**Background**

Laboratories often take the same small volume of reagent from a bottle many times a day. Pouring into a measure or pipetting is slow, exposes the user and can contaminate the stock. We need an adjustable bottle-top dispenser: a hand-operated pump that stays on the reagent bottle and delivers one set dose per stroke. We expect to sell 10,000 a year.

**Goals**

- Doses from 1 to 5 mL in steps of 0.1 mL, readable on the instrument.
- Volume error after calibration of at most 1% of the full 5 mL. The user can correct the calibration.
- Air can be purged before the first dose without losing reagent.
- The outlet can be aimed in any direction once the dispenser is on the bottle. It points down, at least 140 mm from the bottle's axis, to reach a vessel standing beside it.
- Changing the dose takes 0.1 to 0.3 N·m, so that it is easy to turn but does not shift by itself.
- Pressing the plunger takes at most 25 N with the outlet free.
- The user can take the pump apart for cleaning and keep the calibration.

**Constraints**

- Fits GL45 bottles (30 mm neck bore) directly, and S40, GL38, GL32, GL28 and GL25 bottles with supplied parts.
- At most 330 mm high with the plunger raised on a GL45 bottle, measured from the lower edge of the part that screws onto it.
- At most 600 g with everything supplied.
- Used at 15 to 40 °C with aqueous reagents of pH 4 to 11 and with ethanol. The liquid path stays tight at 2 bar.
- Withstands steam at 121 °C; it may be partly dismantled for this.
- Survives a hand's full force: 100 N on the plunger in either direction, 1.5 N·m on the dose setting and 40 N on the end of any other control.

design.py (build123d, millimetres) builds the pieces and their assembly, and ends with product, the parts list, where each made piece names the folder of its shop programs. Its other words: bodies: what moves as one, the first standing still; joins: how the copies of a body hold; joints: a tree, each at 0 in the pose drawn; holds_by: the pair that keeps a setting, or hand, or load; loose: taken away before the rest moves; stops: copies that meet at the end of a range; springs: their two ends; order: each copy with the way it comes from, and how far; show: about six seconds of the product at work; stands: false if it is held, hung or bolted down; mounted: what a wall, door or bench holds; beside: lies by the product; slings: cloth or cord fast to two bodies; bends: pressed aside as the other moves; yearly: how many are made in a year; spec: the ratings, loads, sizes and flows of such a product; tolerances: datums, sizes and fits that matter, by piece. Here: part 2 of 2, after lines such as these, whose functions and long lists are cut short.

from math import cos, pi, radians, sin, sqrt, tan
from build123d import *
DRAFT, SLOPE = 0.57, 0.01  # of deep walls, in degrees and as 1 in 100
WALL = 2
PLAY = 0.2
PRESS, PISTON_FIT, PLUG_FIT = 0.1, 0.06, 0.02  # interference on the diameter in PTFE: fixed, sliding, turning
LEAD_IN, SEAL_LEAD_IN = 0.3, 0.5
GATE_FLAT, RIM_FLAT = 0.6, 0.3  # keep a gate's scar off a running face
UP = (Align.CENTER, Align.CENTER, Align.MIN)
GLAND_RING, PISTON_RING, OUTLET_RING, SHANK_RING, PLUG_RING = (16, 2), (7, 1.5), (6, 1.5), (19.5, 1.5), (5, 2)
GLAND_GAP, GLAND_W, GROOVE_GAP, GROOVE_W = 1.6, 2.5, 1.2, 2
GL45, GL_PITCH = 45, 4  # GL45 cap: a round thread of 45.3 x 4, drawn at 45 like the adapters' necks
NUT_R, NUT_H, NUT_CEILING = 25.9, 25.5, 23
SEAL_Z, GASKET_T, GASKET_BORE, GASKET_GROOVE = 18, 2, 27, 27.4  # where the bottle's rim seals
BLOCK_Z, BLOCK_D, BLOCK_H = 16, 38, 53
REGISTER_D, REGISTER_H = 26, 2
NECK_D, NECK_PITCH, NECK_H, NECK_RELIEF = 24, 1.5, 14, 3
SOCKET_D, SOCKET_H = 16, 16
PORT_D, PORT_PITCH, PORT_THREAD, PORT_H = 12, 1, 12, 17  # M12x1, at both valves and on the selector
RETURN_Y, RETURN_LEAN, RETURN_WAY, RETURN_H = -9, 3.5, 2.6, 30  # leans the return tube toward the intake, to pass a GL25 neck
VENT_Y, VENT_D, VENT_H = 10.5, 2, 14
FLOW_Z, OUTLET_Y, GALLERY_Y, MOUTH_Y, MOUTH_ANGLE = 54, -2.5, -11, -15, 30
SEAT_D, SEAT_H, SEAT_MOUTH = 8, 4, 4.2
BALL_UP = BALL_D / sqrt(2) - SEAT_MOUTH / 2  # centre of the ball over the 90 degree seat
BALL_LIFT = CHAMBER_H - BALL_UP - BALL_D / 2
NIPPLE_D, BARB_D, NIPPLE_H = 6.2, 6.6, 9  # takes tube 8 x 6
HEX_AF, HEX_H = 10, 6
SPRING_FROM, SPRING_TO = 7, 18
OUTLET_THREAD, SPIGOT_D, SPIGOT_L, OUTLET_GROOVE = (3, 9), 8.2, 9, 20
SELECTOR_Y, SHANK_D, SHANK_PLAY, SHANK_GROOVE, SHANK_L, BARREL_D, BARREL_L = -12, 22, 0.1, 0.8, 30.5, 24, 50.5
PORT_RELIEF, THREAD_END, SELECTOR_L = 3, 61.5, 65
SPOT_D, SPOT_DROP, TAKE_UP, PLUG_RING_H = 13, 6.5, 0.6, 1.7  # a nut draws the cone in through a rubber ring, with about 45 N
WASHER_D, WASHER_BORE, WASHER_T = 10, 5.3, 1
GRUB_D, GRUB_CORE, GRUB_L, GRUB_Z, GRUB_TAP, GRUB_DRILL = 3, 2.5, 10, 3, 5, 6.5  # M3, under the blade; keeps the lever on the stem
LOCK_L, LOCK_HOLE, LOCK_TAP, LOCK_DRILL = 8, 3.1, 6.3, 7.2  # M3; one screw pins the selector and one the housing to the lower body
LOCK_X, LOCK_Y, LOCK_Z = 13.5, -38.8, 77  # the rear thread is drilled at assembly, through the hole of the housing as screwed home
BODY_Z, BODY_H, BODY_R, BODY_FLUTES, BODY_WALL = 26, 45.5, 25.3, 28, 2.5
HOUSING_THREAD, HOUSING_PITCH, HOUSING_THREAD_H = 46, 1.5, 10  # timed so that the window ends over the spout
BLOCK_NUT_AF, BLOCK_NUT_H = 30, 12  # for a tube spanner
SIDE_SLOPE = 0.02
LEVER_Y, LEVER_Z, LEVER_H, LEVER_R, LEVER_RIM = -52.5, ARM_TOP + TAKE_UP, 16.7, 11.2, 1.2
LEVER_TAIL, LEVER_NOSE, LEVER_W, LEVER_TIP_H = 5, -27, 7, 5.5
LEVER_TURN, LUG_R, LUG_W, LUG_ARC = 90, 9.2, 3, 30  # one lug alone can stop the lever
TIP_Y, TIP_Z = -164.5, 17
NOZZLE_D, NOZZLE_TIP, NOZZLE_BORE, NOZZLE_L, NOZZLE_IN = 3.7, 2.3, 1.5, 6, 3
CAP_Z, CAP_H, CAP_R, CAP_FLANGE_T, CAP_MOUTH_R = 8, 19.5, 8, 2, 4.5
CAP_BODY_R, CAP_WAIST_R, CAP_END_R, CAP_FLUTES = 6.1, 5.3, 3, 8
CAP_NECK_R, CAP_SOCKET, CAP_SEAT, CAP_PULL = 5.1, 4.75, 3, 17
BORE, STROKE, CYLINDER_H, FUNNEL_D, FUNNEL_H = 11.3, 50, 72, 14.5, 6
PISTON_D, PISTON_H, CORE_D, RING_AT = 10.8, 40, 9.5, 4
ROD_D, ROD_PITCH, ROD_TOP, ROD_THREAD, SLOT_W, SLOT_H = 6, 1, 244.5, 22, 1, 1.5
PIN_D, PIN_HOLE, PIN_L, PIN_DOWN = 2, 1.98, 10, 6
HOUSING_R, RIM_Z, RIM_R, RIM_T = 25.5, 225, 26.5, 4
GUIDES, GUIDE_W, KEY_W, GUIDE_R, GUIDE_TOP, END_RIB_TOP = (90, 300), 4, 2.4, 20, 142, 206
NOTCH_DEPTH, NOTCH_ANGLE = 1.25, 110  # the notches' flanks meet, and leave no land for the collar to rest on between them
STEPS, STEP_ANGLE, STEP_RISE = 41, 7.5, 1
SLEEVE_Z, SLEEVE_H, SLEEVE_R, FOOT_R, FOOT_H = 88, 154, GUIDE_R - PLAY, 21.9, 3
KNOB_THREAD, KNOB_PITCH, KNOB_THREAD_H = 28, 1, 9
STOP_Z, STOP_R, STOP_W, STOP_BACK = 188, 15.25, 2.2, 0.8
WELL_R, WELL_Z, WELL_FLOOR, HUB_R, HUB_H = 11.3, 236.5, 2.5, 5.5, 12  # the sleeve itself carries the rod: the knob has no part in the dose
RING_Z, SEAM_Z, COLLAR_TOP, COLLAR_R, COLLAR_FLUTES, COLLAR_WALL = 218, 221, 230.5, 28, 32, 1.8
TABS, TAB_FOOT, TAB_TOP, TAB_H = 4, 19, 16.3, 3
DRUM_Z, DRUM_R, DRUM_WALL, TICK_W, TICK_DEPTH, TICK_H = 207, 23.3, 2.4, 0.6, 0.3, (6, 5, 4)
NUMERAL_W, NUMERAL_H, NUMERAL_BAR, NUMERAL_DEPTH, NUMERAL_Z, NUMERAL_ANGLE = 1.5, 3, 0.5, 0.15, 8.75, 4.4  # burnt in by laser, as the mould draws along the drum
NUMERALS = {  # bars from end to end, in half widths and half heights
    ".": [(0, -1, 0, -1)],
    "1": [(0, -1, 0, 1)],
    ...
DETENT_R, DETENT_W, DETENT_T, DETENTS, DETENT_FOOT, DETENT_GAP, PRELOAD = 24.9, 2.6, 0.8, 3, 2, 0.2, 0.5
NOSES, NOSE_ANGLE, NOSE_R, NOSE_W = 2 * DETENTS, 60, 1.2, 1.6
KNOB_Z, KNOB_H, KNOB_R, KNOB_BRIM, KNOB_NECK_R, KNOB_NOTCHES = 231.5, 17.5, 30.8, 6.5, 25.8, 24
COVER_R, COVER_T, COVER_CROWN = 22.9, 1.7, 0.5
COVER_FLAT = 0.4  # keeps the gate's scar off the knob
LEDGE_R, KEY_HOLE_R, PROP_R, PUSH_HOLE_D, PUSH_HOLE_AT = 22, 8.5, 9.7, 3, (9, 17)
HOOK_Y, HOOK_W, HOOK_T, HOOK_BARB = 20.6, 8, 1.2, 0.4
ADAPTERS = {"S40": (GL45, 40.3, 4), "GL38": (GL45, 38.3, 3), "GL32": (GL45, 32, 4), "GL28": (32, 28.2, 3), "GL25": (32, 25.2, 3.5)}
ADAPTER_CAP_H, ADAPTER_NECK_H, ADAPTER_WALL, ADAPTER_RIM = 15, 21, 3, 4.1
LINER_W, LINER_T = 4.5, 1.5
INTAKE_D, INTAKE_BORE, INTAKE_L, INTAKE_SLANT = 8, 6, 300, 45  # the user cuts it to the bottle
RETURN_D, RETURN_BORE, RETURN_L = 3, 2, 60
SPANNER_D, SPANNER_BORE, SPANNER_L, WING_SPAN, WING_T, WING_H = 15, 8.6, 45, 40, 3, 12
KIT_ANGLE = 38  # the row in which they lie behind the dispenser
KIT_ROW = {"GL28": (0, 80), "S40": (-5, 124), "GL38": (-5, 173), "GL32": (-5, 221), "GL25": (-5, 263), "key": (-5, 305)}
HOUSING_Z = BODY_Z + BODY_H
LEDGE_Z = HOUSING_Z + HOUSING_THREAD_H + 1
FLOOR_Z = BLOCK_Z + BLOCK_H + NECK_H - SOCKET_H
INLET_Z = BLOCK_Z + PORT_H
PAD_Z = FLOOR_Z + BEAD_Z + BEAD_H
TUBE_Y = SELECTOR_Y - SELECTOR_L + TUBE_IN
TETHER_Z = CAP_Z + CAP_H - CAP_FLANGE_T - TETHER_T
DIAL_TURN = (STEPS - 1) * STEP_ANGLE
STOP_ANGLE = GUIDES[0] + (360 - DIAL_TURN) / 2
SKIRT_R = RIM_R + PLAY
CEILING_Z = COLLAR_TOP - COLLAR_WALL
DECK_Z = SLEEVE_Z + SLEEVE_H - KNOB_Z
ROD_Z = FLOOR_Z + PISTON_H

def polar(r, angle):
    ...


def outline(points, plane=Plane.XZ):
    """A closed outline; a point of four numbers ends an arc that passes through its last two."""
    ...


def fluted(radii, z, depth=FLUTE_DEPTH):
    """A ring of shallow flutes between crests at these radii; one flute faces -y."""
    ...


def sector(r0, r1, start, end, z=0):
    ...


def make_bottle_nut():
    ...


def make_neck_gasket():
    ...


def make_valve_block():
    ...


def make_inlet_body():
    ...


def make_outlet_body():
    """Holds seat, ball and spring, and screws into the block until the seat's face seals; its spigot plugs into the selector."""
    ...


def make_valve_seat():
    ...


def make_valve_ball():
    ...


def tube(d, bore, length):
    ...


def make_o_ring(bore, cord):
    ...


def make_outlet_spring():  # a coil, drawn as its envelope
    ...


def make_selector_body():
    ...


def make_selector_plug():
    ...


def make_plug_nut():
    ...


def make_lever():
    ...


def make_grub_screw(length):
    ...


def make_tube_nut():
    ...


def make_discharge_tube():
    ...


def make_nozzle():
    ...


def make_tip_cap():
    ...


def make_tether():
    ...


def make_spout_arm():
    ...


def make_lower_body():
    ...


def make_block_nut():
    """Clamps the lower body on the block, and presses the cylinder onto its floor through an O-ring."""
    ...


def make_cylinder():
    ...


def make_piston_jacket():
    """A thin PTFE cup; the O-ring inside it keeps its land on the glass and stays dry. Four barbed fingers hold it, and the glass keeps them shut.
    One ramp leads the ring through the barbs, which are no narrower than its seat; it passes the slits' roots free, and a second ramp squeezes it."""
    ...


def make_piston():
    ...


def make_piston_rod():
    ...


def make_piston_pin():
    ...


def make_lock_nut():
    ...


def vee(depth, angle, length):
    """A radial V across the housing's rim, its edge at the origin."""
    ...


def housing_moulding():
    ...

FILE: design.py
def make_housing():
    with BuildPart() as housing:
        add(housing_moulding())
        with Locations((0, HOUSING_R, LOCK_Z - HOUSING_Z)):  # for the lock screw
            Cylinder(LOCK_HOLE / 2, LOCK_L, rotation=(90, 0, 0), mode=Mode.SUBTRACT)
    return housing.part


def stair(inset, drop, treads):
    """The sleeve's body less inset: a wide cone that ends in a staircase, and a slim one that runs on to the top."""
    low, slim = STOP_Z - STROKE - SLEEVE_Z - drop, KNOB_THREAD / 2 + SLOPE * (SLEEVE_H - KNOB_THREAD_H) - inset
    first, rise = STOP_ANGLE - STEP_ANGLE / 2, (treads - 1) * STEP_RISE
    with BuildPart() as form:
        Cone(SLEEVE_R - inset, SLEEVE_R - inset - (low + rise) * SLOPE, low + rise, align=UP)
        for k in range(treads - 1):
            start = first + (k * STEP_ANGLE if k else treads * STEP_ANGLE - 360)
            extrude(sector(WELL_R, HOUSING_R, start, first + (k + 1) * STEP_ANGLE, low + k * STEP_RISE), STROKE, dir=(0, 0, 1), taper=0 if k else -DRAFT, mode=Mode.SUBTRACT)
        Cone(slim, slim - SLEEVE_H * SLOPE, SLEEVE_H, align=UP)
    return form.part


def make_stepped_sleeve():
    well, wall = WELL_Z - SLEEVE_Z, KNOB_THREAD / 2 - 1
    with BuildPart() as sleeve:
        add(stair(0, 0, STEPS))
        with Locations((0, 0, SLEEVE_H - KNOB_THREAD_H)):
            Cylinder(KNOB_THREAD / 2, KNOB_THREAD_H, align=UP)
        with BuildSketch():
            Circle(FOOT_R)
            for angle, width in zip((*GUIDES, STOP_ANGLE), (GUIDE_W, GUIDE_W, KEY_W)):
                with PolarLocations(FOOT_R, 1, angle):
                    Rectangle(2 * (FOOT_R - GUIDE_R + PLAY), width + 2 * PLAY, mode=Mode.SUBTRACT)
        extrude(amount=FOOT_H)
        add(stair(WALL, 3, STEPS - 1), mode=Mode.SUBTRACT)
        revolve(outline([(ROD_D / 2, well - HUB_H), (HUB_R - 0.2, well - HUB_H), (HUB_R, well - WELL_FLOOR), (wall, well - WELL_FLOOR), (wall, SLEEVE_H), (WELL_R + 0.1, SLEEVE_H),
                         (WELL_R, well), (ROD_D / 2, well)]))
        corners = sleeve.edges().filter_by(GeomType.CIRCLE).filter_by_position(Axis.Z, well - WELL_FLOOR - PLAY, well + PLAY)
        fillet([edge for edge in corners if edge.radius > HUB_R - PLAY], WALL / 2)  # where the well's floor meets wall and hub
        split(bisect_by=Plane.YZ.offset(FOOT_R - GATE_FLAT), keep=Keep.BOTTOM)
    return sleeve.part


def collar_grip():
    """The flutes that run over collar and ring; z = 0 at their seam."""
    return Solid.make_loft([fluted([r] * COLLAR_FLUTES, z - SEAM_Z).wire() for r, z in ((COLLAR_R + 0.05, RING_Z), (COLLAR_R - 0.1, COLLAR_TOP))], ruled=True)


def collar_tabs(inside):
    """The four tabs that key the ring to the collar."""
    tab = outline([(-TAB_FOOT / 2, 0), (TAB_FOOT / 2, 0), (TAB_TOP / 2, TAB_H), (-TAB_TOP / 2, TAB_H)], Plane.YZ.offset(GUIDE_R))
    with BuildPart() as tabs:
        with PolarLocations(0, TABS, 180 / TABS):
            add(Solid.extrude(tab.face(), (COLLAR_R + 1 - GUIDE_R, 0, 0)))
        Cylinder(inside, 4 * TAB_H, mode=Mode.SUBTRACT)
    return tabs.part


def numeral(figure, angle, r, z):
    """A numeral made of bars, upright on the drum."""
    with BuildSketch(Plane((*polar(r, angle), z), x_dir=(*polar(1, angle + 90), 0), z_dir=(*polar(1, angle), 0))) as sketch:
        for x0, y0, x1, y1 in NUMERALS[figure]:
            with Locations(((x0 + x1) * NUMERAL_W / 4, (y0 + y1) * NUMERAL_H / 4)):
                Rectangle((x1 - x0) * NUMERAL_W / 2 + NUMERAL_BAR, (y1 - y0) * NUMERAL_H / 2 + NUMERAL_BAR)
    return sketch.sketch


def make_collar():
    top, ceiling, drum, stop = (z - SEAM_Z for z in (COLLAR_TOP, CEILING_Z, DRUM_Z, STOP_Z))
    lean, scale_r, inner = (ceiling - stop) * SLOPE, DRUM_R - (ceiling - drum) * SIDE_SLOPE, DRUM_R - DRUM_WALL
    ribs = RIM_T + DETENT_GAP + DETENT_T + 0.8
    with BuildPart() as collar:
        revolve(outline([(STOP_R - lean, top), (COLLAR_R - 1, top), (COLLAR_R + 0.5, top - 1.2), (COLLAR_R + 0.5, 0), (SKIRT_R + LEAD_IN, 0),
                         (SKIRT_R, 2 * LEAD_IN), (SKIRT_R - 0.08, ceiling), (DRUM_R, ceiling),  # the chamfer traps the weld's flash
                         (scale_r, drum), (scale_r - TICK_DEPTH, drum), (scale_r - TICK_DEPTH - (drum - stop) * SLOPE, stop), (inner + lean, stop), (inner, ceiling), (STOP_R - lean, ceiling)]))
        with BuildPart(mode=Mode.SUBTRACT):  # under the drum only a finger is left, which meets the tall rib at 5 and at 1 mL
            extrude(sector(STOP_R, HOUSING_R, GUIDES[0] - DIAL_TURN, GUIDES[0], stop), drum - stop, dir=(0, 0, 1))
            with BuildSketch(Plane.XY.offset(stop)):
                with Locations(*[Rot(0, 0, GUIDES[0] - turn) * Pos(DRUM_R, 0) for turn in (0, DIAL_TURN)]):
                    Rectangle(4 * WALL, GUIDE_W - 2 * SLOPE * (STOP_Z - LEDGE_Z) + 0.02)
            extrude(amount=drum - stop, taper=DRAFT)
        with BuildPart(mode=Mode.INTERSECT):
            add(collar_grip())
            Cylinder(HOUSING_R, -2 * stop)
        add(collar_tabs(SKIRT_R - 1), mode=Mode.SUBTRACT)
        with BuildSketch(Plane.XY.offset(stop)):  # the stop that the treads meet, set back from the next riser
            with Locations(Rot(0, 0, STOP_ANGLE) * Pos((STOP_R + inner + 0.7) / 2, -STOP_BACK)):
                Rectangle(inner + 0.7 - STOP_R, STOP_W)
        extrude(amount=ceiling - stop, taper=-DRAFT)
        with BuildSketch(Plane.XY.offset(ribs)):  # ribs on either side of the detent spring's feet
            with PolarLocations(DETENT_R, DETENTS, 180 / DETENTS):
                with GridLocations(0, DETENT_FOOT + 1.5, 1, 2):
                    Rectangle(4, 1.2)
        extrude(amount=ceiling - ribs + 0.3, taper=-DRAFT)
        for k in range(STEPS):  # a tick for each 0.1 mL, longer at halves and wholes
            with BuildSketch(Plane.XY.offset(drum)):
                with PolarLocations(scale_r, 1, -90 - k * STEP_ANGLE):
                    Rectangle(2 * TICK_DEPTH - 0.05, TICK_W)
            extrude(amount=TICK_H[(k % 10 > 0) + (k % 5 > 0)], taper=0.8, mode=Mode.SUBTRACT)
        for k in range(0, STEPS, 5):  # numerals at halves and wholes, so that the window always shows one
            dose = f"{(STROKE - k * STEP_RISE) / 10:g}"
            for place, figure in enumerate(dose):
                at = -90 - k * STEP_ANGLE + (place - (len(dose) - 1) / 2) * NUMERAL_ANGLE
                extrude(numeral(figure, at, scale_r + NUMERAL_Z * SIDE_SLOPE, drum + NUMERAL_Z), NUMERAL_DEPTH, both=True, mode=Mode.SUBTRACT)
    return collar.part


def make_collar_ring():
    with BuildPart() as ring:
        add(collar_tabs(SKIRT_R))
        revolve(outline([(HOUSING_R + PLAY, 0), (HOUSING_R + PLAY, RING_Z - SEAM_Z), (COLLAR_R - 0.7, RING_Z - SEAM_Z), (COLLAR_R + 0.5, RING_Z - SEAM_Z + 1), (COLLAR_R + 0.5, 0)]))
        add(collar_grip(), mode=Mode.INTERSECT)
    return ring.part


def make_detent_spring():
    """A flat ring with feet above and, to each side of a foot, a nose below: it works as a wave washer.
    Each nose's round tip is drawn PRELOAD deeper than it sits between the flanks of a notch."""
    tip_centre = DETENT_GAP + NOTCH_DEPTH + PRELOAD - NOSE_R / sin(radians(NOTCH_ANGLE / 2))
    nose, height = tip_centre + NOSE_R / sin(radians(NOSE_ANGLE / 2)), CEILING_Z - RIM_Z - DETENT_GAP
    with BuildPart() as spring:
        add(tube(2 * DETENT_R + DETENT_W, 2 * DETENT_R - DETENT_W, DETENT_T))
        with Locations((0, 0, -nose)):
            with PolarLocations(DETENT_R, NOSES, 180 / NOSES):
                add(vee(nose, NOSE_ANGLE, NOSE_W))
        fillet(spring.edges().group_by(Axis.Z)[0], NOSE_R)
        with BuildSketch():
            with PolarLocations(DETENT_R, DETENTS, 180 / DETENTS):
                Rectangle(DETENT_W - PLAY, DETENT_FOOT)
        extrude(amount=height, taper=DRAFT)
    return spring.part


def make_knob():
    seat, thread, boss = KNOB_H - COVER_T, KNOB_THREAD / 2, DECK_Z - KNOB_THREAD_H
    dome = [(KNOB_R, KNOB_BRIM), (COVER_R + 0.9, KNOB_H, KNOB_R - 1.9, KNOB_BRIM + 6.2)]
    with BuildPart() as knob:
        revolve(outline([(KEY_HOLE_R, DECK_Z), (thread, DECK_Z), (thread, boss), (thread + WALL, boss), (thread + WALL + 0.2, DECK_Z), (KNOB_NECK_R - WALL - 0.1, DECK_Z),
                         (KNOB_NECK_R - WALL + 0.1, 0), (KNOB_NECK_R - 0.3, 0), (KNOB_NECK_R - 0.1, DECK_Z + 2.8), (KNOB_NECK_R + 0.9, DECK_Z + 2.8), (KNOB_R - WALL, KNOB_BRIM - 1.2),
                         (KNOB_R - 1.2, KNOB_BRIM - 1.2), (*dome[0], KNOB_R - 0.35, KNOB_BRIM - 0.85), dome[1], (COVER_R + 0.15, KNOB_H), (COVER_R + 0.1, seat),
                         (LEDGE_R, seat), (LEDGE_R - 0.1, DECK_Z + WALL), (KEY_HOLE_R, DECK_Z + WALL)]))
        with BuildPart(mode=Mode.SUBTRACT):
            with PolarLocations(0, KNOB_NOTCHES):
                add(Solid.extrude(outline([(KNOB_R, KNOB_BRIM + 3.6), (COVER_R + 1.2, KNOB_H - 0.7, KNOB_R - 3.3, KNOB_BRIM + 7.3), (COVER_R + 1.2, KNOB_H + 1), (KNOB_R, KNOB_H + 1)],
                                          Plane.XZ.offset(-0.3)).face(), (0, -0.6, 0)))
        with BuildSketch(Plane.XY.offset(DECK_Z)):  # windows for the cover's hooks, and a hole to push it out from below
            with PolarLocations(HOOK_Y + 0.1, 2, 90):
                Rectangle(HOOK_T + 1, HOOK_W + 3 * PLAY, align=(Align.MAX, Align.CENTER))
            with Locations(PUSH_HOLE_AT):
                Circle(PUSH_HOLE_D / 2)
        extrude(amount=WALL, mode=Mode.SUBTRACT)
    return knob.part


def make_top_cover():
    r, catch, tip = LEDGE_R - 1.5, DECK_Z + COVER_T - KNOB_H, HOOK_Y + 0.1 + HOOK_BARB
    hook = outline([(HOOK_Y - HOOK_T, 1), (HOOK_Y - HOOK_T + 0.15, catch - 2.2), (HOOK_Y - 0.2, catch - 2.2), (tip, catch - 0.8), (tip, catch - HOOK_BARB), (HOOK_Y, catch + 0.1), (HOOK_Y, 1)],
                   Plane.XZ.offset(-HOOK_W / 2))
    with BuildPart() as cover:
        revolve(outline([(0, COVER_CROWN), (WALL, COVER_CROWN), (r, 0, r / 2, 0.75 * COVER_CROWN), (COVER_R, 0), (COVER_R, COVER_T),
                         (WALL, COVER_T + COVER_CROWN, COVER_R / 2, COVER_T + 0.75 * COVER_CROWN), (0, COVER_T + COVER_CROWN)]))
        # A ring takes the thumb's load to the knob's deck; two hooks with 45 degree catches hold it
        revolve(outline([(PROP_R - 0.55, 1), (PROP_R - 0.45, catch + WALL + 0.1), (PROP_R + 0.45, catch + WALL + 0.1), (PROP_R + 0.55, 1)]))
        with PolarLocations(0, 2, 90):
            add(Solid.extrude(hook.face(), (0, -HOOK_W, 0)))
        split(bisect_by=Plane.YZ.offset(COVER_R - COVER_FLAT), keep=Keep.BOTTOM)
    return cover.part


def make_adapter(size):
    """Its deck is a funnel, so that nothing stays lying on it; the neck is cored wider than a glass one."""
    neck, cap = (d / 2 for d in ADAPTERS[size][:2])
    deck, skirt = ADAPTER_CAP_H + ADAPTER_WALL, cap + ADAPTER_WALL + 0.2
    with BuildPart() as adapter:
        revolve(outline([(cap, 0), (skirt - 0.2, 0), (skirt, ADAPTER_CAP_H), (max(skirt, neck) + 0.5, ADAPTER_CAP_H), (max(skirt, neck) + 0.5, deck), (neck, deck),
                         (neck, deck + ADAPTER_NECK_H - 1.4), (neck - 1.4, deck + ADAPTER_NECK_H), (neck - ADAPTER_RIM, deck + ADAPTER_NECK_H),
                         (neck - ADAPTER_RIM - 0.2, deck + 0.5), (cap - LINER_W, deck - 1.2), (cap - LINER_W, ADAPTER_CAP_H), (cap, ADAPTER_CAP_H)]))
    return adapter.part


def make_liner(size):  # it sits behind the adapter's thread
    cap = ADAPTERS[size][1]
    return tube(cap + PLAY, cap - 2 * LINER_W, LINER_T)


def make_intake_tube():
    with BuildPart() as piece:
        add(tube(INTAKE_D, INTAKE_BORE, INTAKE_L + INTAKE_D))
        split(bisect_by=Plane((0, 0, INTAKE_L), z_dir=(-tan(radians(INTAKE_SLANT)), 0, 1)), keep=Keep.BOTTOM)
    return piece.part


def make_return_tube():
    return tube(RETURN_D, RETURN_BORE, RETURN_L)


def make_service_key():
    """Fits both valves and the lock nut, and passes a screwdriver to the rod's slot."""
    r, bore, lean = SPANNER_D / 2, SPANNER_BORE / 2, SPANNER_L * SLOPE
    with BuildPart() as key:
        with BuildSketch():
            SlotOverall(WING_SPAN, WING_T, rotation=90)
        extrude(amount=WING_H, taper=1)
        Cone(r + lean, r, SPANNER_L, align=UP)
        Cone(bore + lean, bore, SPANNER_L, align=UP, mode=Mode.SUBTRACT)
        with BuildSketch(Plane.XY.offset(SPANNER_L - HEX_H)):
            RegularPolygon((HEX_AF + PLAY) / 2, 6, major_radius=False)
        extrude(amount=HEX_H, taper=-DRAFT, mode=Mode.SUBTRACT)
    return key.part


if __name__ == "__main__":
    seat, ball, gland, lock = make_valve_seat(), make_valve_ball(), make_o_ring(*GLAND_RING), make_grub_screw(LOCK_L)
    washer = tube(WASHER_D, WASHER_BORE, WASHER_T)
    outlet, selector = (Location((0, y, FLOW_Z), (90, 0, 0)) for y in (OUTLET_Y, SELECTOR_Y))
    tail = Location((0, LEVER_Y, FLOW_Z - SPOT_DROP), (180, 0, 0))
    kit, liner = Rot(0, 0, KIT_ANGLE), Pos(0, 0, ADAPTER_CAP_H - LINER_T)
    row = {size: kit * Pos(*at) for size, at in KIT_ROW.items()}
    assembly = Compound(children=[
        Location() * make_bottle_nut(),  # Bottle nut-1
        Pos(0, 0, BLOCK_Z) * make_valve_block(),  # Valve block-1
        Pos(0, 0, SEAL_Z) * make_neck_gasket(),  # Neck gasket-1
        Pos(0, 0, BLOCK_Z) * make_inlet_body(),  # Inlet body-1
        Pos(0, 0, INLET_Z) * seat,  # Valve seat-1
        Pos(0, 0, INLET_Z + BALL_UP) * ball,  # Valve ball-1
        outlet * make_outlet_body(),  # Outlet body-1
        outlet * Pos(0, 0, SEAT_H) * seat,  # Valve seat-2
        outlet * Pos(0, 0, SEAT_H + BALL_UP) * ball,  # Valve ball-2
        outlet * Pos(0, 0, SPRING_FROM) * make_outlet_spring(),  # Outlet spring-1
        outlet * Pos(0, 0, OUTLET_GROOVE + GROOVE_W / 2) * make_o_ring(*OUTLET_RING),  # Outlet ring-1
        selector * make_selector_body(),  # Selector body-1
        selector * Pos(0, 0, SHANK_GROOVE + GROOVE_W / 2) * make_o_ring(*SHANK_RING),  # Shank ring-1
        selector * Pos(0, 0, BARREL_L + PORT_RELIEF) * make_tube_nut(),  # Tube nut-1
        Location((LOCK_X, LOCK_Y, FLOW_Z), (0, 90, 0)) * lock,  # Lock screw-1
        Pos(0, LEVER_Y, FLOW_Z) * make_selector_plug(),  # Selector plug-1
        tail * washer,  # Plug washer-1
        tail * Pos(0, 0, WASHER_T + PLUG_RING_H / 2) * make_o_ring(*PLUG_RING),  # Plug ring-1
        tail * Pos(0, 0, WASHER_T + PLUG_RING_H) * washer,  # Plug washer-2
        tail * Pos(0, 0, 2 * WASHER_T + PLUG_RING_H) * make_plug_nut(),  # Plug nut-1
        Pos(0, LEVER_Y, LEVER_Z) * make_lever(),  # Lever-1
        Location((0, LEVER_Y - LEVER_R + PLAY, LEVER_Z + GRUB_Z), (90, 0, 0)) * make_grub_screw(GRUB_L),  # Grub screw-1
        Pos(0, TUBE_Y, FLOW_Z) * make_discharge_tube(),  # Discharge tube-1
        Pos(0, TIP_Y, TIP_Z) * make_nozzle(),  # Nozzle-1
        Pos(0, TIP_Y, CAP_Z) * make_tip_cap(),  # Tip cap-1
        Pos(0, TIP_Y, TETHER_Z) * make_tether(),  # Tether-1
        Location() * make_spout_arm(),  # Spout arm-1
        Pos(0, 0, BODY_Z) * make_lower_body(),  # Lower body-1
        Pos(0, 0, HOUSING_Z) * make_block_nut(),  # Block nut-1
        Pos(0, 0, FLOOR_Z + SOCKET_H - GLAND_W / 2) * gland,  # Gland ring-1
        Pos(0, 0, PAD_Z + GLAND_GAP / 2) * gland,  # Gland ring-2
        Pos(0, 0, FLOOR_Z) * make_cylinder(),  # Cylinder-1
        Pos(0, 0, FLOOR_Z) * make_piston(),  # Piston-1
        Pos(0, 0, FLOOR_Z + RING_AT) * make_o_ring(*PISTON_RING),  # Piston ring-1
        Pos(0, 0, FLOOR_Z) * make_piston_jacket(),  # Piston jacket-1
        Pos(0, 0, ROD_Z) * make_piston_rod(),  # Piston rod-1
        Location((0, PIN_L / 2, ROD_Z - PIN_DOWN), (90, 0, 0)) * make_piston_pin(),  # Piston pin-1
        Pos(0, 0, WELL_Z) * make_lock_nut(),  # Lock nut-1
        Pos(0, 0, HOUSING_Z) * make_housing(),  # Housing-1
        Location((0, HOUSING_R, LOCK_Z), (-90, 0, 0)) * lock,  # Lock screw-2
        Pos(0, 0, SLEEVE_Z) * make_stepped_sleeve(),  # Stepped sleeve-1
        Pos(0, 0, SEAM_Z) * make_collar(),  # Collar-1
        Pos(0, 0, SEAM_Z) * make_collar_ring(),  # Collar ring-1
        Pos(0, 0, RIM_Z + DETENT_GAP) * make_detent_spring(),  # Detent spring-1
        Pos(0, 0, KNOB_Z) * make_knob(),  # Knob-1
        Pos(0, 0, KNOB_Z + KNOB_H - COVER_T) * make_top_cover(),  # Top cover-1
        row["GL28"] * make_adapter("GL28"),  # Adapter GL28-1
        row["GL28"] * liner * make_liner("GL28"),  # Liner GL28-1
        row["S40"] * make_adapter("S40"),  # Adapter S40-1
        row["S40"] * liner * make_liner("S40"),  # Liner S40-1
        row["GL38"] * make_adapter("GL38"),  # Adapter GL38-1
        row["GL38"] * liner * make_liner("GL38"),  # Liner GL38-1
        row["GL32"] * make_adapter("GL32"),  # Adapter GL32-1
        row["GL32"] * liner * make_liner("GL32"),  # Liner GL32-1
        row["GL25"] * make_adapter("GL25"),  # Adapter GL25-1
        row["GL25"] * liner * make_liner("GL25"),  # Liner GL25-1
        row["key"] * make_service_key(),  # Service key-1
        kit * Location((24, 70, INTAKE_D / 2), (-90, 0, 0)) * make_intake_tube(),  # Intake tube-1
        kit * Location((-24, 34, RETURN_D / 2), (-90, 0, 0)) * make_return_tube(),  # Return tube-1
    ])


def thread(male, d, pitch, start, end):
    return {"male": male, "d": d, "pitch": pitch, "from": [0, 0, start], "to": [0, 0, end]}


def made(name, material, finish, **more):
    return {name: {"folder": name.lower().replace(" ", "_"), "material": material, "finish": finish, **more}}


def o_ring(name, size):
    return {name: {"bought": "ORING {}x{}".format(*size), "material": "rubber FKM", "finish": "black rubber"}}


def put(copy, way, travel):
    return {"put": copy if isinstance(copy, list) else [copy], "from": way, "travel": travel}


def act(name, move, grip, at, hold, by, curve):
    return {"act": name, **move, "from": curve[0][0], "to": curve[-1][0], "grip": grip, "at": at, "hold": hold, "by": by, "curve": curve, "source": "worked"}


WHITE, DARK, GLASS = "white plastic", "#3f4648 plastic", "borosilicate glass 3.3"
STAINLESS = {"finish": "stainless steel", "material": "stainless steel 316"}
Z, DOWN, FRONT, BACK = [0, 0, 1], [0, 0, -1], [0, -1, 0], [0, 1, 0]
KIT = [f"Adapter {size}-1" for size in ADAPTERS] + ["Service key-1", "Intake tube-1", "Return tube-1"]
LINERS = [f"Liner {size}-1" for size in ADAPTERS]
KNOB_RIM, NUT_SIDE, CAP_SIDE = [KNOB_R, 0, KNOB_Z + KNOB_BRIM], [NUT_R, 0, NUT_H / 2], [CAP_BODY_R, TIP_Y, TETHER_Z - 2]
PISTON_SEAL, CAP_SEAL, INTAKE = ["Piston jacket-1", "Cylinder-1"], ["Tip cap-1", "Discharge tube-1"], [0, 0, BLOCK_Z - HEX_H - NIPPLE_H + 1]

product = {
    "name": "Bottle-top dispenser 1-5 mL",
    "yearly": 10000,
    "pieces": {
        **made("Bottle nut", "PP", WHITE, threads=[thread(False, GL45, GL_PITCH, 0, NUT_CEILING - WALL)]),
        **made("Valve block", "PTFE", WHITE, threads=[thread(False, PORT_D, PORT_PITCH, 0, PORT_THREAD),
                                                      thread(True, NECK_D, NECK_PITCH, BLOCK_H + REGISTER_H + NECK_RELIEF, BLOCK_H + NECK_H),
                                                      {"male": False, "d": PORT_D, "pitch": PORT_PITCH, "from": [0, GALLERY_Y, FLOW_Z - BLOCK_Z],
                                                       "to": [0, OUTLET_Y - 1.5 * PORT_PITCH, FLOW_Z - BLOCK_Z]}]),
        **made("Neck gasket", "rubber FKM", "white rubber"),
        **made("Inlet body", "PTFE", WHITE, threads=[thread(True, PORT_D, PORT_PITCH, 0, PORT_THREAD - 1.5)]),
        **made("Outlet body", "PTFE", WHITE, threads=[thread(True, PORT_D, PORT_PITCH, *OUTLET_THREAD)]),

        **made("Valve seat", GLASS, "clear"),
        "Valve ball": {"bought": "alumina ceramic ball 5 mm, grade 25", "material": "ceramic", "finish": "white ceramic", "grams": 0.25},
        **made("Selector body", "PTFE", WHITE, threads=[thread(True, PORT_D, PORT_PITCH, BARREL_L + PORT_RELIEF, THREAD_END)]),
        **made("Outlet spring", "stainless steel 316", "stainless steel"),  # for reagents of pH 4 to 11
        **made("Tube nut", "PP", WHITE, threads=[thread(False, PORT_D, PORT_PITCH, 0, THREAD_END - BARREL_L - PORT_RELIEF)]),
        **made("Selector plug", "PVDF", WHITE),
        "Plug washer": {"bought": "ISO7089 M5", **STAINLESS},
        "Plug nut": {"bought": "ISO7040 M5", **STAINLESS},
        "Lock screw": {"bought": "ISO4026 M3x8", **STAINLESS},
        **made("Lever", "PP", DARK),
        "Grub screw": {"bought": "ISO4026 M3x10", "finish": "blackened steel", "material": "stainless steel 316"},
        **made("Discharge tube", "FEP", "#b9bcbe plastic"),
        **made("Nozzle", "FEP", "#b9bcbe plastic"),
        **made("Tip cap", "rubber FKM", "#3f4648 rubber"),
        **made("Tether", "silicone", "#dcdcdc plastic"),
        **made("Spout arm", "PP", WHITE),
        **made("Lower body", "PP", WHITE, threads=[thread(True, HOUSING_THREAD, HOUSING_PITCH, BODY_H, BODY_H + HOUSING_THREAD_H)]),
        **made("Block nut", "PP", WHITE, threads=[thread(False, NECK_D, NECK_PITCH, 0, BLOCK_NUT_H)]),
        **o_ring("Gland ring", GLAND_RING), **o_ring("Piston ring", PISTON_RING), **o_ring("Outlet ring", OUTLET_RING), **o_ring("Shank ring", SHANK_RING),
        **o_ring("Plug ring", PLUG_RING),
        **made("Cylinder", GLASS, "clear"),
        **made("Piston", "PTFE", WHITE),
        **made("Piston jacket", "PTFE", WHITE),
        **made("Piston rod", "stainless steel 316", "stainless steel", threads=[thread(True, ROD_D, ROD_PITCH, ROD_TOP - ROD_Z - ROD_THREAD, ROD_TOP - ROD_Z)]),
        "Piston pin": {"bought": "ISO2338 2x10", **STAINLESS},
        "Lock nut": {"bought": "ISO4032 M6", **STAINLESS},
        **made("Housing", "PP", WHITE, threads=[thread(False, HOUSING_THREAD, HOUSING_PITCH, 0, HOUSING_THREAD_H + 1)]),
        **made("Stepped sleeve", "PP-GF30", WHITE, threads=[thread(True, KNOB_THREAD, KNOB_PITCH, SLEEVE_H - KNOB_THREAD_H, SLEEVE_H),
                                                            thread(False, ROD_D, ROD_PITCH, WELL_Z - SLEEVE_Z - HUB_H, WELL_Z - SLEEVE_Z)]),
        **made("Collar", "PP", WHITE),
        **made("Collar ring", "PP", WHITE),
        **made("Detent spring", "PEEK", "#c9b99a plastic", flexible=True),
        **made("Knob", "PP", WHITE, threads=[thread(False, KNOB_THREAD, KNOB_PITCH, DECK_Z - KNOB_THREAD_H, DECK_Z)]),
        **made("Top cover", "PP", DARK),
        **{name: piece for size, (neck, cap, pitch) in ADAPTERS.items() for name, piece in made(f"Adapter {size}", "PP", WHITE, threads=[
            thread(False, cap, pitch, 0, ADAPTER_CAP_H - LINER_T), thread(True, neck, GL_PITCH, ADAPTER_CAP_H + ADAPTER_WALL, ADAPTER_CAP_H + ADAPTER_WALL + ADAPTER_NECK_H)]).items()},
        **{name: piece for size in ADAPTERS for name, piece in made(f"Liner {size}", "rubber FKM", "#6b6e70 rubber").items()},
        **made("Service key", "PP-GF30", DARK),
        **made("Intake tube", "FEP", "#dcdcdc plastic"),
        **made("Return tube", "FEP", "#dcdcdc plastic"),
    },
    "bodies": {
        "pump": ["Valve block-1"],
        "nut": ["Bottle nut-1"],
        "plunger": ["Knob-1", "Top cover-1", "Stepped sleeve-1", "Piston-1", "Piston ring-1", "Piston jacket-1", "Piston rod-1", "Piston pin-1", "Lock nut-1"],
        "collar": ["Collar-1", "Collar ring-1", "Detent spring-1"],
        "cock": ["Selector plug-1", "Lever-1", "Grub screw-1", "Plug washer-1", "Plug ring-1", "Plug washer-2", "Plug nut-1"],
        "cap": ["Tip cap-1", "Tether-1"],  # only the tether's ring goes with the cap; its eye stays on the tube
        "inlet ball": ["Valve ball-1"],
        "outlet ball": ["Valve ball-2"],
    },
    "joins": [
        ["Cylinder-1", "Valve block-1", "press"], ["Neck gasket-1", "Valve block-1", "press"], ["Piston jacket-1", "Piston-1", "snap"],
        ["Valve seat-1", "Inlet body-1", "press"], ["Valve seat-2", "Outlet body-1", "press"], ["Discharge tube-1", "Selector body-1", "press"], ["Nozzle-1", "Discharge tube-1", "weld"],
        ["Tether-1", "Tip cap-1", "press"], ["Lever-1", "Selector plug-1", "press"], ["Collar ring-1", "Collar-1", "weld"], ["Top cover-1", "Knob-1", "snap"],
        ["Spout arm-1", "Discharge tube-1", "snap"], ["Piston pin-1", "Piston rod-1", "press"], *([f"Liner {size}-1", f"Adapter {size}-1", "press"] for size in ADAPTERS),
        ["Piston rod-1", "Piston-1", "press"],  # a light press only centres it; the cross pin holds it
    ],
    "joints": [
        {"name": "swivel", "type": "hinge", "on": "pump", "moves": "nut", "at": [0, 0, NUT_CEILING], "axis": Z},  # on a bottle the pump turns, held by the gasket
        # The stroke is that at 5 mL; each step of the collar takes 1 mm off it
        {"name": "lift", "type": "slide", "on": "pump", "moves": "plunger", "at": [0, 0, FLOOR_Z], "axis": Z, "range": [0, STROKE], "holds_by": PISTON_SEAL},
        {"name": "volume", "type": "hinge", "on": "pump", "moves": "collar", "at": [0, 0, SEAM_Z], "axis": Z, "range": [0, DIAL_TURN], "holds_by": ["Detent spring-1", "Housing-1"]},
        {"name": "selector", "type": "hinge", "on": "pump", "moves": "cock", "at": [0, LEVER_Y, FLOW_Z], "axis": DOWN, "range": [0, LEVER_TURN],
         "holds_by": ["Selector plug-1", "Selector body-1"]},
        # Off the tip, the cap swings aside on its tether
        {"name": "uncap", "type": "slide", "on": "pump", "moves": "cap", "at": [0, TIP_Y, TIP_Z], "axis": DOWN, "range": [0, CAP_PULL], "loose": True, "holds_by": CAP_SEAL},
        {"name": "inlet", "type": "slide", "on": "pump", "moves": "inlet ball", "at": [0, 0, INLET_Z], "axis": Z, "range": [0, BALL_LIFT], "holds_by": "load"},
        # The flow lifts this ball about 0.5 mm; its only stop is the spring going solid at 5.4
        {"name": "outlet", "type": "slide", "on": "pump", "moves": "outlet ball", "at": [0, OUTLET_Y - SEAT_H, FLOW_Z], "axis": FRONT, "range": [0, BALL_LIFT], "holds_by": "load"},
    ],
    "stops": [
        {"joint": "lift", "at": 0, "between": ["Piston jacket-1", "Valve block-1"]}, {"joint": "lift", "at": STROKE, "between": ["Stepped sleeve-1", "Collar-1"]},
        {"joint": "volume", "at": 0, "between": ["Collar-1", "Housing-1"]}, {"joint": "volume", "at": DIAL_TURN, "between": ["Collar-1", "Housing-1"]},
        {"joint": "selector", "at": 0, "between": ["Lever-1", "Spout arm-1"]}, {"joint": "selector", "at": LEVER_TURN, "between": ["Lever-1", "Spout arm-1"]},
        {"joint": "uncap", "at": 0, "between": CAP_SEAL},
        {"joint": "inlet", "at": 0, "between": ["Valve ball-1", "Valve seat-1"]}, {"joint": "inlet", "at": BALL_LIFT, "between": ["Valve ball-1", "Valve block-1"]},
        {"joint": "outlet", "at": 0, "between": ["Valve ball-2", "Valve seat-2"]},
    ],
    "bends": [["Detent spring-1", "Housing-1"]],
    "slings": [["Tether-1", "pump", "cap"]],
    "springs": [{"copy": "Outlet spring-1", "from": ["outlet ball", [0, OUTLET_Y - SPRING_FROM, FLOW_Z]], "to": ["pump", [0, OUTLET_Y - SPRING_TO, FLOW_Z]]}],
    "order": [
        {"put": ["Valve block-1"]}, put("Neck gasket-1", DOWN, 10), put("Valve ball-1", DOWN, 30),
        {"group": "inlet valve", "steps": [{"put": ["Inlet body-1"]}, put("Valve seat-1", Z, 10)]}, put("@inlet valve", DOWN, 25),
        put("Gland ring-1", Z, 10), put("Cylinder-1", Z, 20), put("Bottle nut-1", Z, 145), put("Lower body-1", Z, 120), put("Gland ring-2", Z, 60), put("Block nut-1", Z, 75),
        {"group": "outlet valve", "steps": [{"put": ["Outlet body-1"]}, put("Outlet spring-1", BACK, 25), put("Valve ball-2", BACK, 15), put("Valve seat-2", BACK, 10),
                                            put("Outlet ring-1", FRONT, 10)]}, put("@outlet valve", FRONT, 45),
        {"group": "selector", "steps": [{"put": ["Selector body-1"]}, put("Shank ring-1", BACK, 10), put("Selector plug-1", Z, 35),
                                        *(put(copy, DOWN, 15) for copy in ("Plug washer-1", "Plug ring-1", "Plug washer-2", "Plug nut-1"))]},
        put("@selector", FRONT, 35), put("Lock screw-1", [1, 0, 0], 15),
        {"group": "spout", "steps": [{"put": ["Discharge tube-1"]}, put("Nozzle-1", DOWN, 10), put("Tether-1", BACK, 80), put("Tube nut-1", BACK, 20)]}, put("@spout", FRONT, 20),
        put("Spout arm-1", Z, 60), put("Lever-1", Z, 20), put("Grub screw-1", FRONT, 25), put("Tip cap-1", DOWN, 20),
        {"group": "piston", "steps": [{"put": ["Piston-1"]}, put("Piston ring-1", DOWN, 10), put("Piston jacket-1", DOWN, 20), put("Piston rod-1", Z, 15), put("Piston pin-1", FRONT, 15)]},
        {"group": "plunger", "steps": [{"put": ["Stepped sleeve-1"]}, put("@piston", DOWN, 160), put("Lock nut-1", Z, 15)]},
        # The piston's nose stands out below the housing, so it enters the cylinder's funnel in plain sight
        {"group": "barrel", "steps": [{"put": ["Housing-1"]}, put("@plunger", Z, 165), put("Detent spring-1", Z, 25), put("Collar-1", Z, 60), put("Collar ring-1", DOWN, 160),
                                      put("Knob-1", Z, 20)]}, put("@barrel", Z, 80),
        put("Lock screw-2", BACK, 15), put("Top cover-1", Z, 10),
        *({"group": size, "steps": [{"put": [f"Adapter {size}-1"]}, put(f"Liner {size}-1", DOWN, 20)]} for size in ADAPTERS),
        *(put(f"@{size}", Z, 50) for size in ADAPTERS), put(KIT[len(ADAPTERS):], Z, 50),
    ],
    "show": [
        {"move": {"volume": DIAL_TURN / 4}, "seconds": 0.7}, {"move": {"selector": LEVER_TURN}, "seconds": 0.5},
        {"move": {"lift": STROKE - 10, "inlet": BALL_LIFT}, "seconds": 0.8}, {"move": {"inlet": 0}, "seconds": 0.1}, {"move": {"lift": 0, "outlet": BALL_LIFT}, "seconds": 0.8},
        {"move": {"outlet": 0, "selector": 0, "volume": 0, "uncap": CAP_PULL}, "seconds": 0.9},
        {"move": {"lift": STROKE, "inlet": BALL_LIFT}, "seconds": 1}, {"move": {"inlet": 0}, "seconds": 0.1}, {"move": {"lift": 0, "outlet": BALL_LIFT}, "seconds": 1},
        {"move": {"outlet": 0, "uncap": 0}, "seconds": 0.4},
    ],
    "tolerances": {"Cylinder": {"features": [{"at": [BORE / 2, 0, STROKE / 2], "size": "H7", "ra": 0.1}]},
                   "Piston jacket": {"features": [{"at": [(BORE + PISTON_FIT) / 2, 0, RING_AT], "size": "js9", "ra": 0.4}]}},
    "stands": False,
    "mounted": ["Valve block-1"],  # the nut draws it onto a bottle's rim, through the gasket
    "beside": KIT + LINERS,
    "spec": {
        "mates": [["Bottle nut-1", "GL45 cap"], ["Adapter GL32-1", "GL32 cap"], ["Adapter GL25-1", "GL25 cap"]],
        "wetted": ["Intake tube-1", "Inlet body-1", "Valve seat-1", "Valve ball-1", "Valve block-1", "Cylinder-1", "Gland ring-1", "Piston jacket-1", "Outlet body-1", "Valve seat-2",
                   "Valve ball-2", "Outlet spring-1", "Outlet ring-1", "Selector body-1", "Shank ring-1", "Selector plug-1", "Discharge tube-1", "Nozzle-1", "Return tube-1", "Tip cap-1",
                   "Neck gasket-1", *LINERS],
        "meets": ["water", "ethanol", "autoclave"], "range_c": [15, 121], "bar": 2, "grams": 500,  # used at 15 to 40 C, autoclaved with the piston out; mass with the kit
        "loads": [{"in": "Cylinder-1", "bar": 2}, {"joint": "lift", "newtons": 100}, {"joint": "selector", "newtons": 40}, {"joint": "volume", "newton_metres": 1.5}],  # a hand's full force
        "flows": [
            {"of": "water", "bar": 2, "in": INTAKE, "out": [0, TIP_Y, TIP_Z - NOZZLE_L + 1], "bore": 1.5,
             "open": {"lift": STROKE / 2, "inlet": BALL_LIFT, "outlet": BALL_LIFT, "selector": 0, "uncap": CAP_PULL},
             "shut": {"lift": STROKE / 2, "inlet": BALL_LIFT, "outlet": BALL_LIFT, "selector": LEVER_TURN, "uncap": CAP_PULL}},
            {"of": "water", "bar": 2, "in": INTAKE, "out": [0, RETURN_Y, BLOCK_Z + 1], "bore": 1.5,
             "open": {"lift": STROKE / 2, "inlet": BALL_LIFT, "outlet": BALL_LIFT, "selector": LEVER_TURN},
             "shut": {"lift": STROKE / 2, "inlet": BALL_LIFT, "outlet": BALL_LIFT, "selector": 0}},
            {"of": "water", "bar": 2, "in": [0, 0, FLOOR_Z + 1], "out": INTAKE, "bore": 1.5, "open": {"lift": STROKE / 2, "inlet": BALL_LIFT}, "shut": {"lift": STROKE / 2, "inlet": 0}},
            {"of": "air", "bar": 0, "in": [0, BLOCK_D / 2 - 1, BLOCK_Z + VENT_H], "out": [0, VENT_Y, BLOCK_Z + 1], "bore": 1.5},
        ],
        "acts": [
            act("hose on barb", {"mate": "tube 8 x 6"}, "Lower body-1", [BODY_R, 0, FLOW_Z], "Intake tube-1", ["the tube's stretch on the nipple"], [[0, 0], [1, 8], [NIPPLE_H, 40]]),
            act("screw cap", {"mate": "GL45 neck"}, "Bottle nut-1", NUT_SIDE, "Lower body-1", ["Neck gasket-1", "the bottle's rim"], [[0, 20], [1230, 30], [1260, 1000]]),
            act("aim spout", {"joint": "swivel"}, "Bottle nut-1", NUT_SIDE, "Lower body-1", ["the gasket's friction on the bottle's rim"], [[0, 0], [2, 400], [5, 300], [90, 300]]),
            act("knob detent", {"joint": "volume"}, "Collar-1", [COLLAR_R, 0, RIM_Z], "Housing-1", [["Detent spring-1", "Housing-1"]],
                [[0, 60], [2.2, 145], [STEP_ANGLE / 2, 50], [5.3, -45], [STEP_ANGLE, -20]]),
            act("turn selector", {"joint": "selector"}, "Lever-1", [0, LEVER_Y + LEVER_NOSE, LEVER_Z + LEVER_H - 2], "Lower body-1", [["Selector plug-1", "Selector body-1"]],
                [[0, 0], [2, 8], [5, 6], [LEVER_TURN, 6]]),
            act("pull cap off", {"joint": "uncap"}, "Tip cap-1", CAP_SIDE, "Spout arm-1", [CAP_SEAL], [[0, 0], [0.2, 7], [CAP_SEAT, 0.5], [CAP_PULL, 0.2]]),
            act("lift plunger", {"joint": "lift"}, "Knob-1", KNOB_RIM, "Lower body-1", [PISTON_SEAL, "suction"], [[0, 0], [0.3, 13], [2, 10], [STROKE - 0.2, 10], [STROKE, 20]]),
            act("press plunger", {"joint": "lift"}, "Top cover-1", [0, 0, KNOB_Z + KNOB_H + COVER_CROWN], "Lower body-1", [PISTON_SEAL, "back pressure"],
                [[STROKE, 0], [STROKE - 0.3, 13], [STROKE - 2, 10], [0.2, 10], [0, 20]]),
            act("push cap", {"joint": "uncap"}, "Tip cap-1", CAP_SIDE, "Spout arm-1", [CAP_SEAL], [[CAP_PULL, 0.2], [CAP_SEAT, 0.5], [0, 7]]),
        ],
    },
}
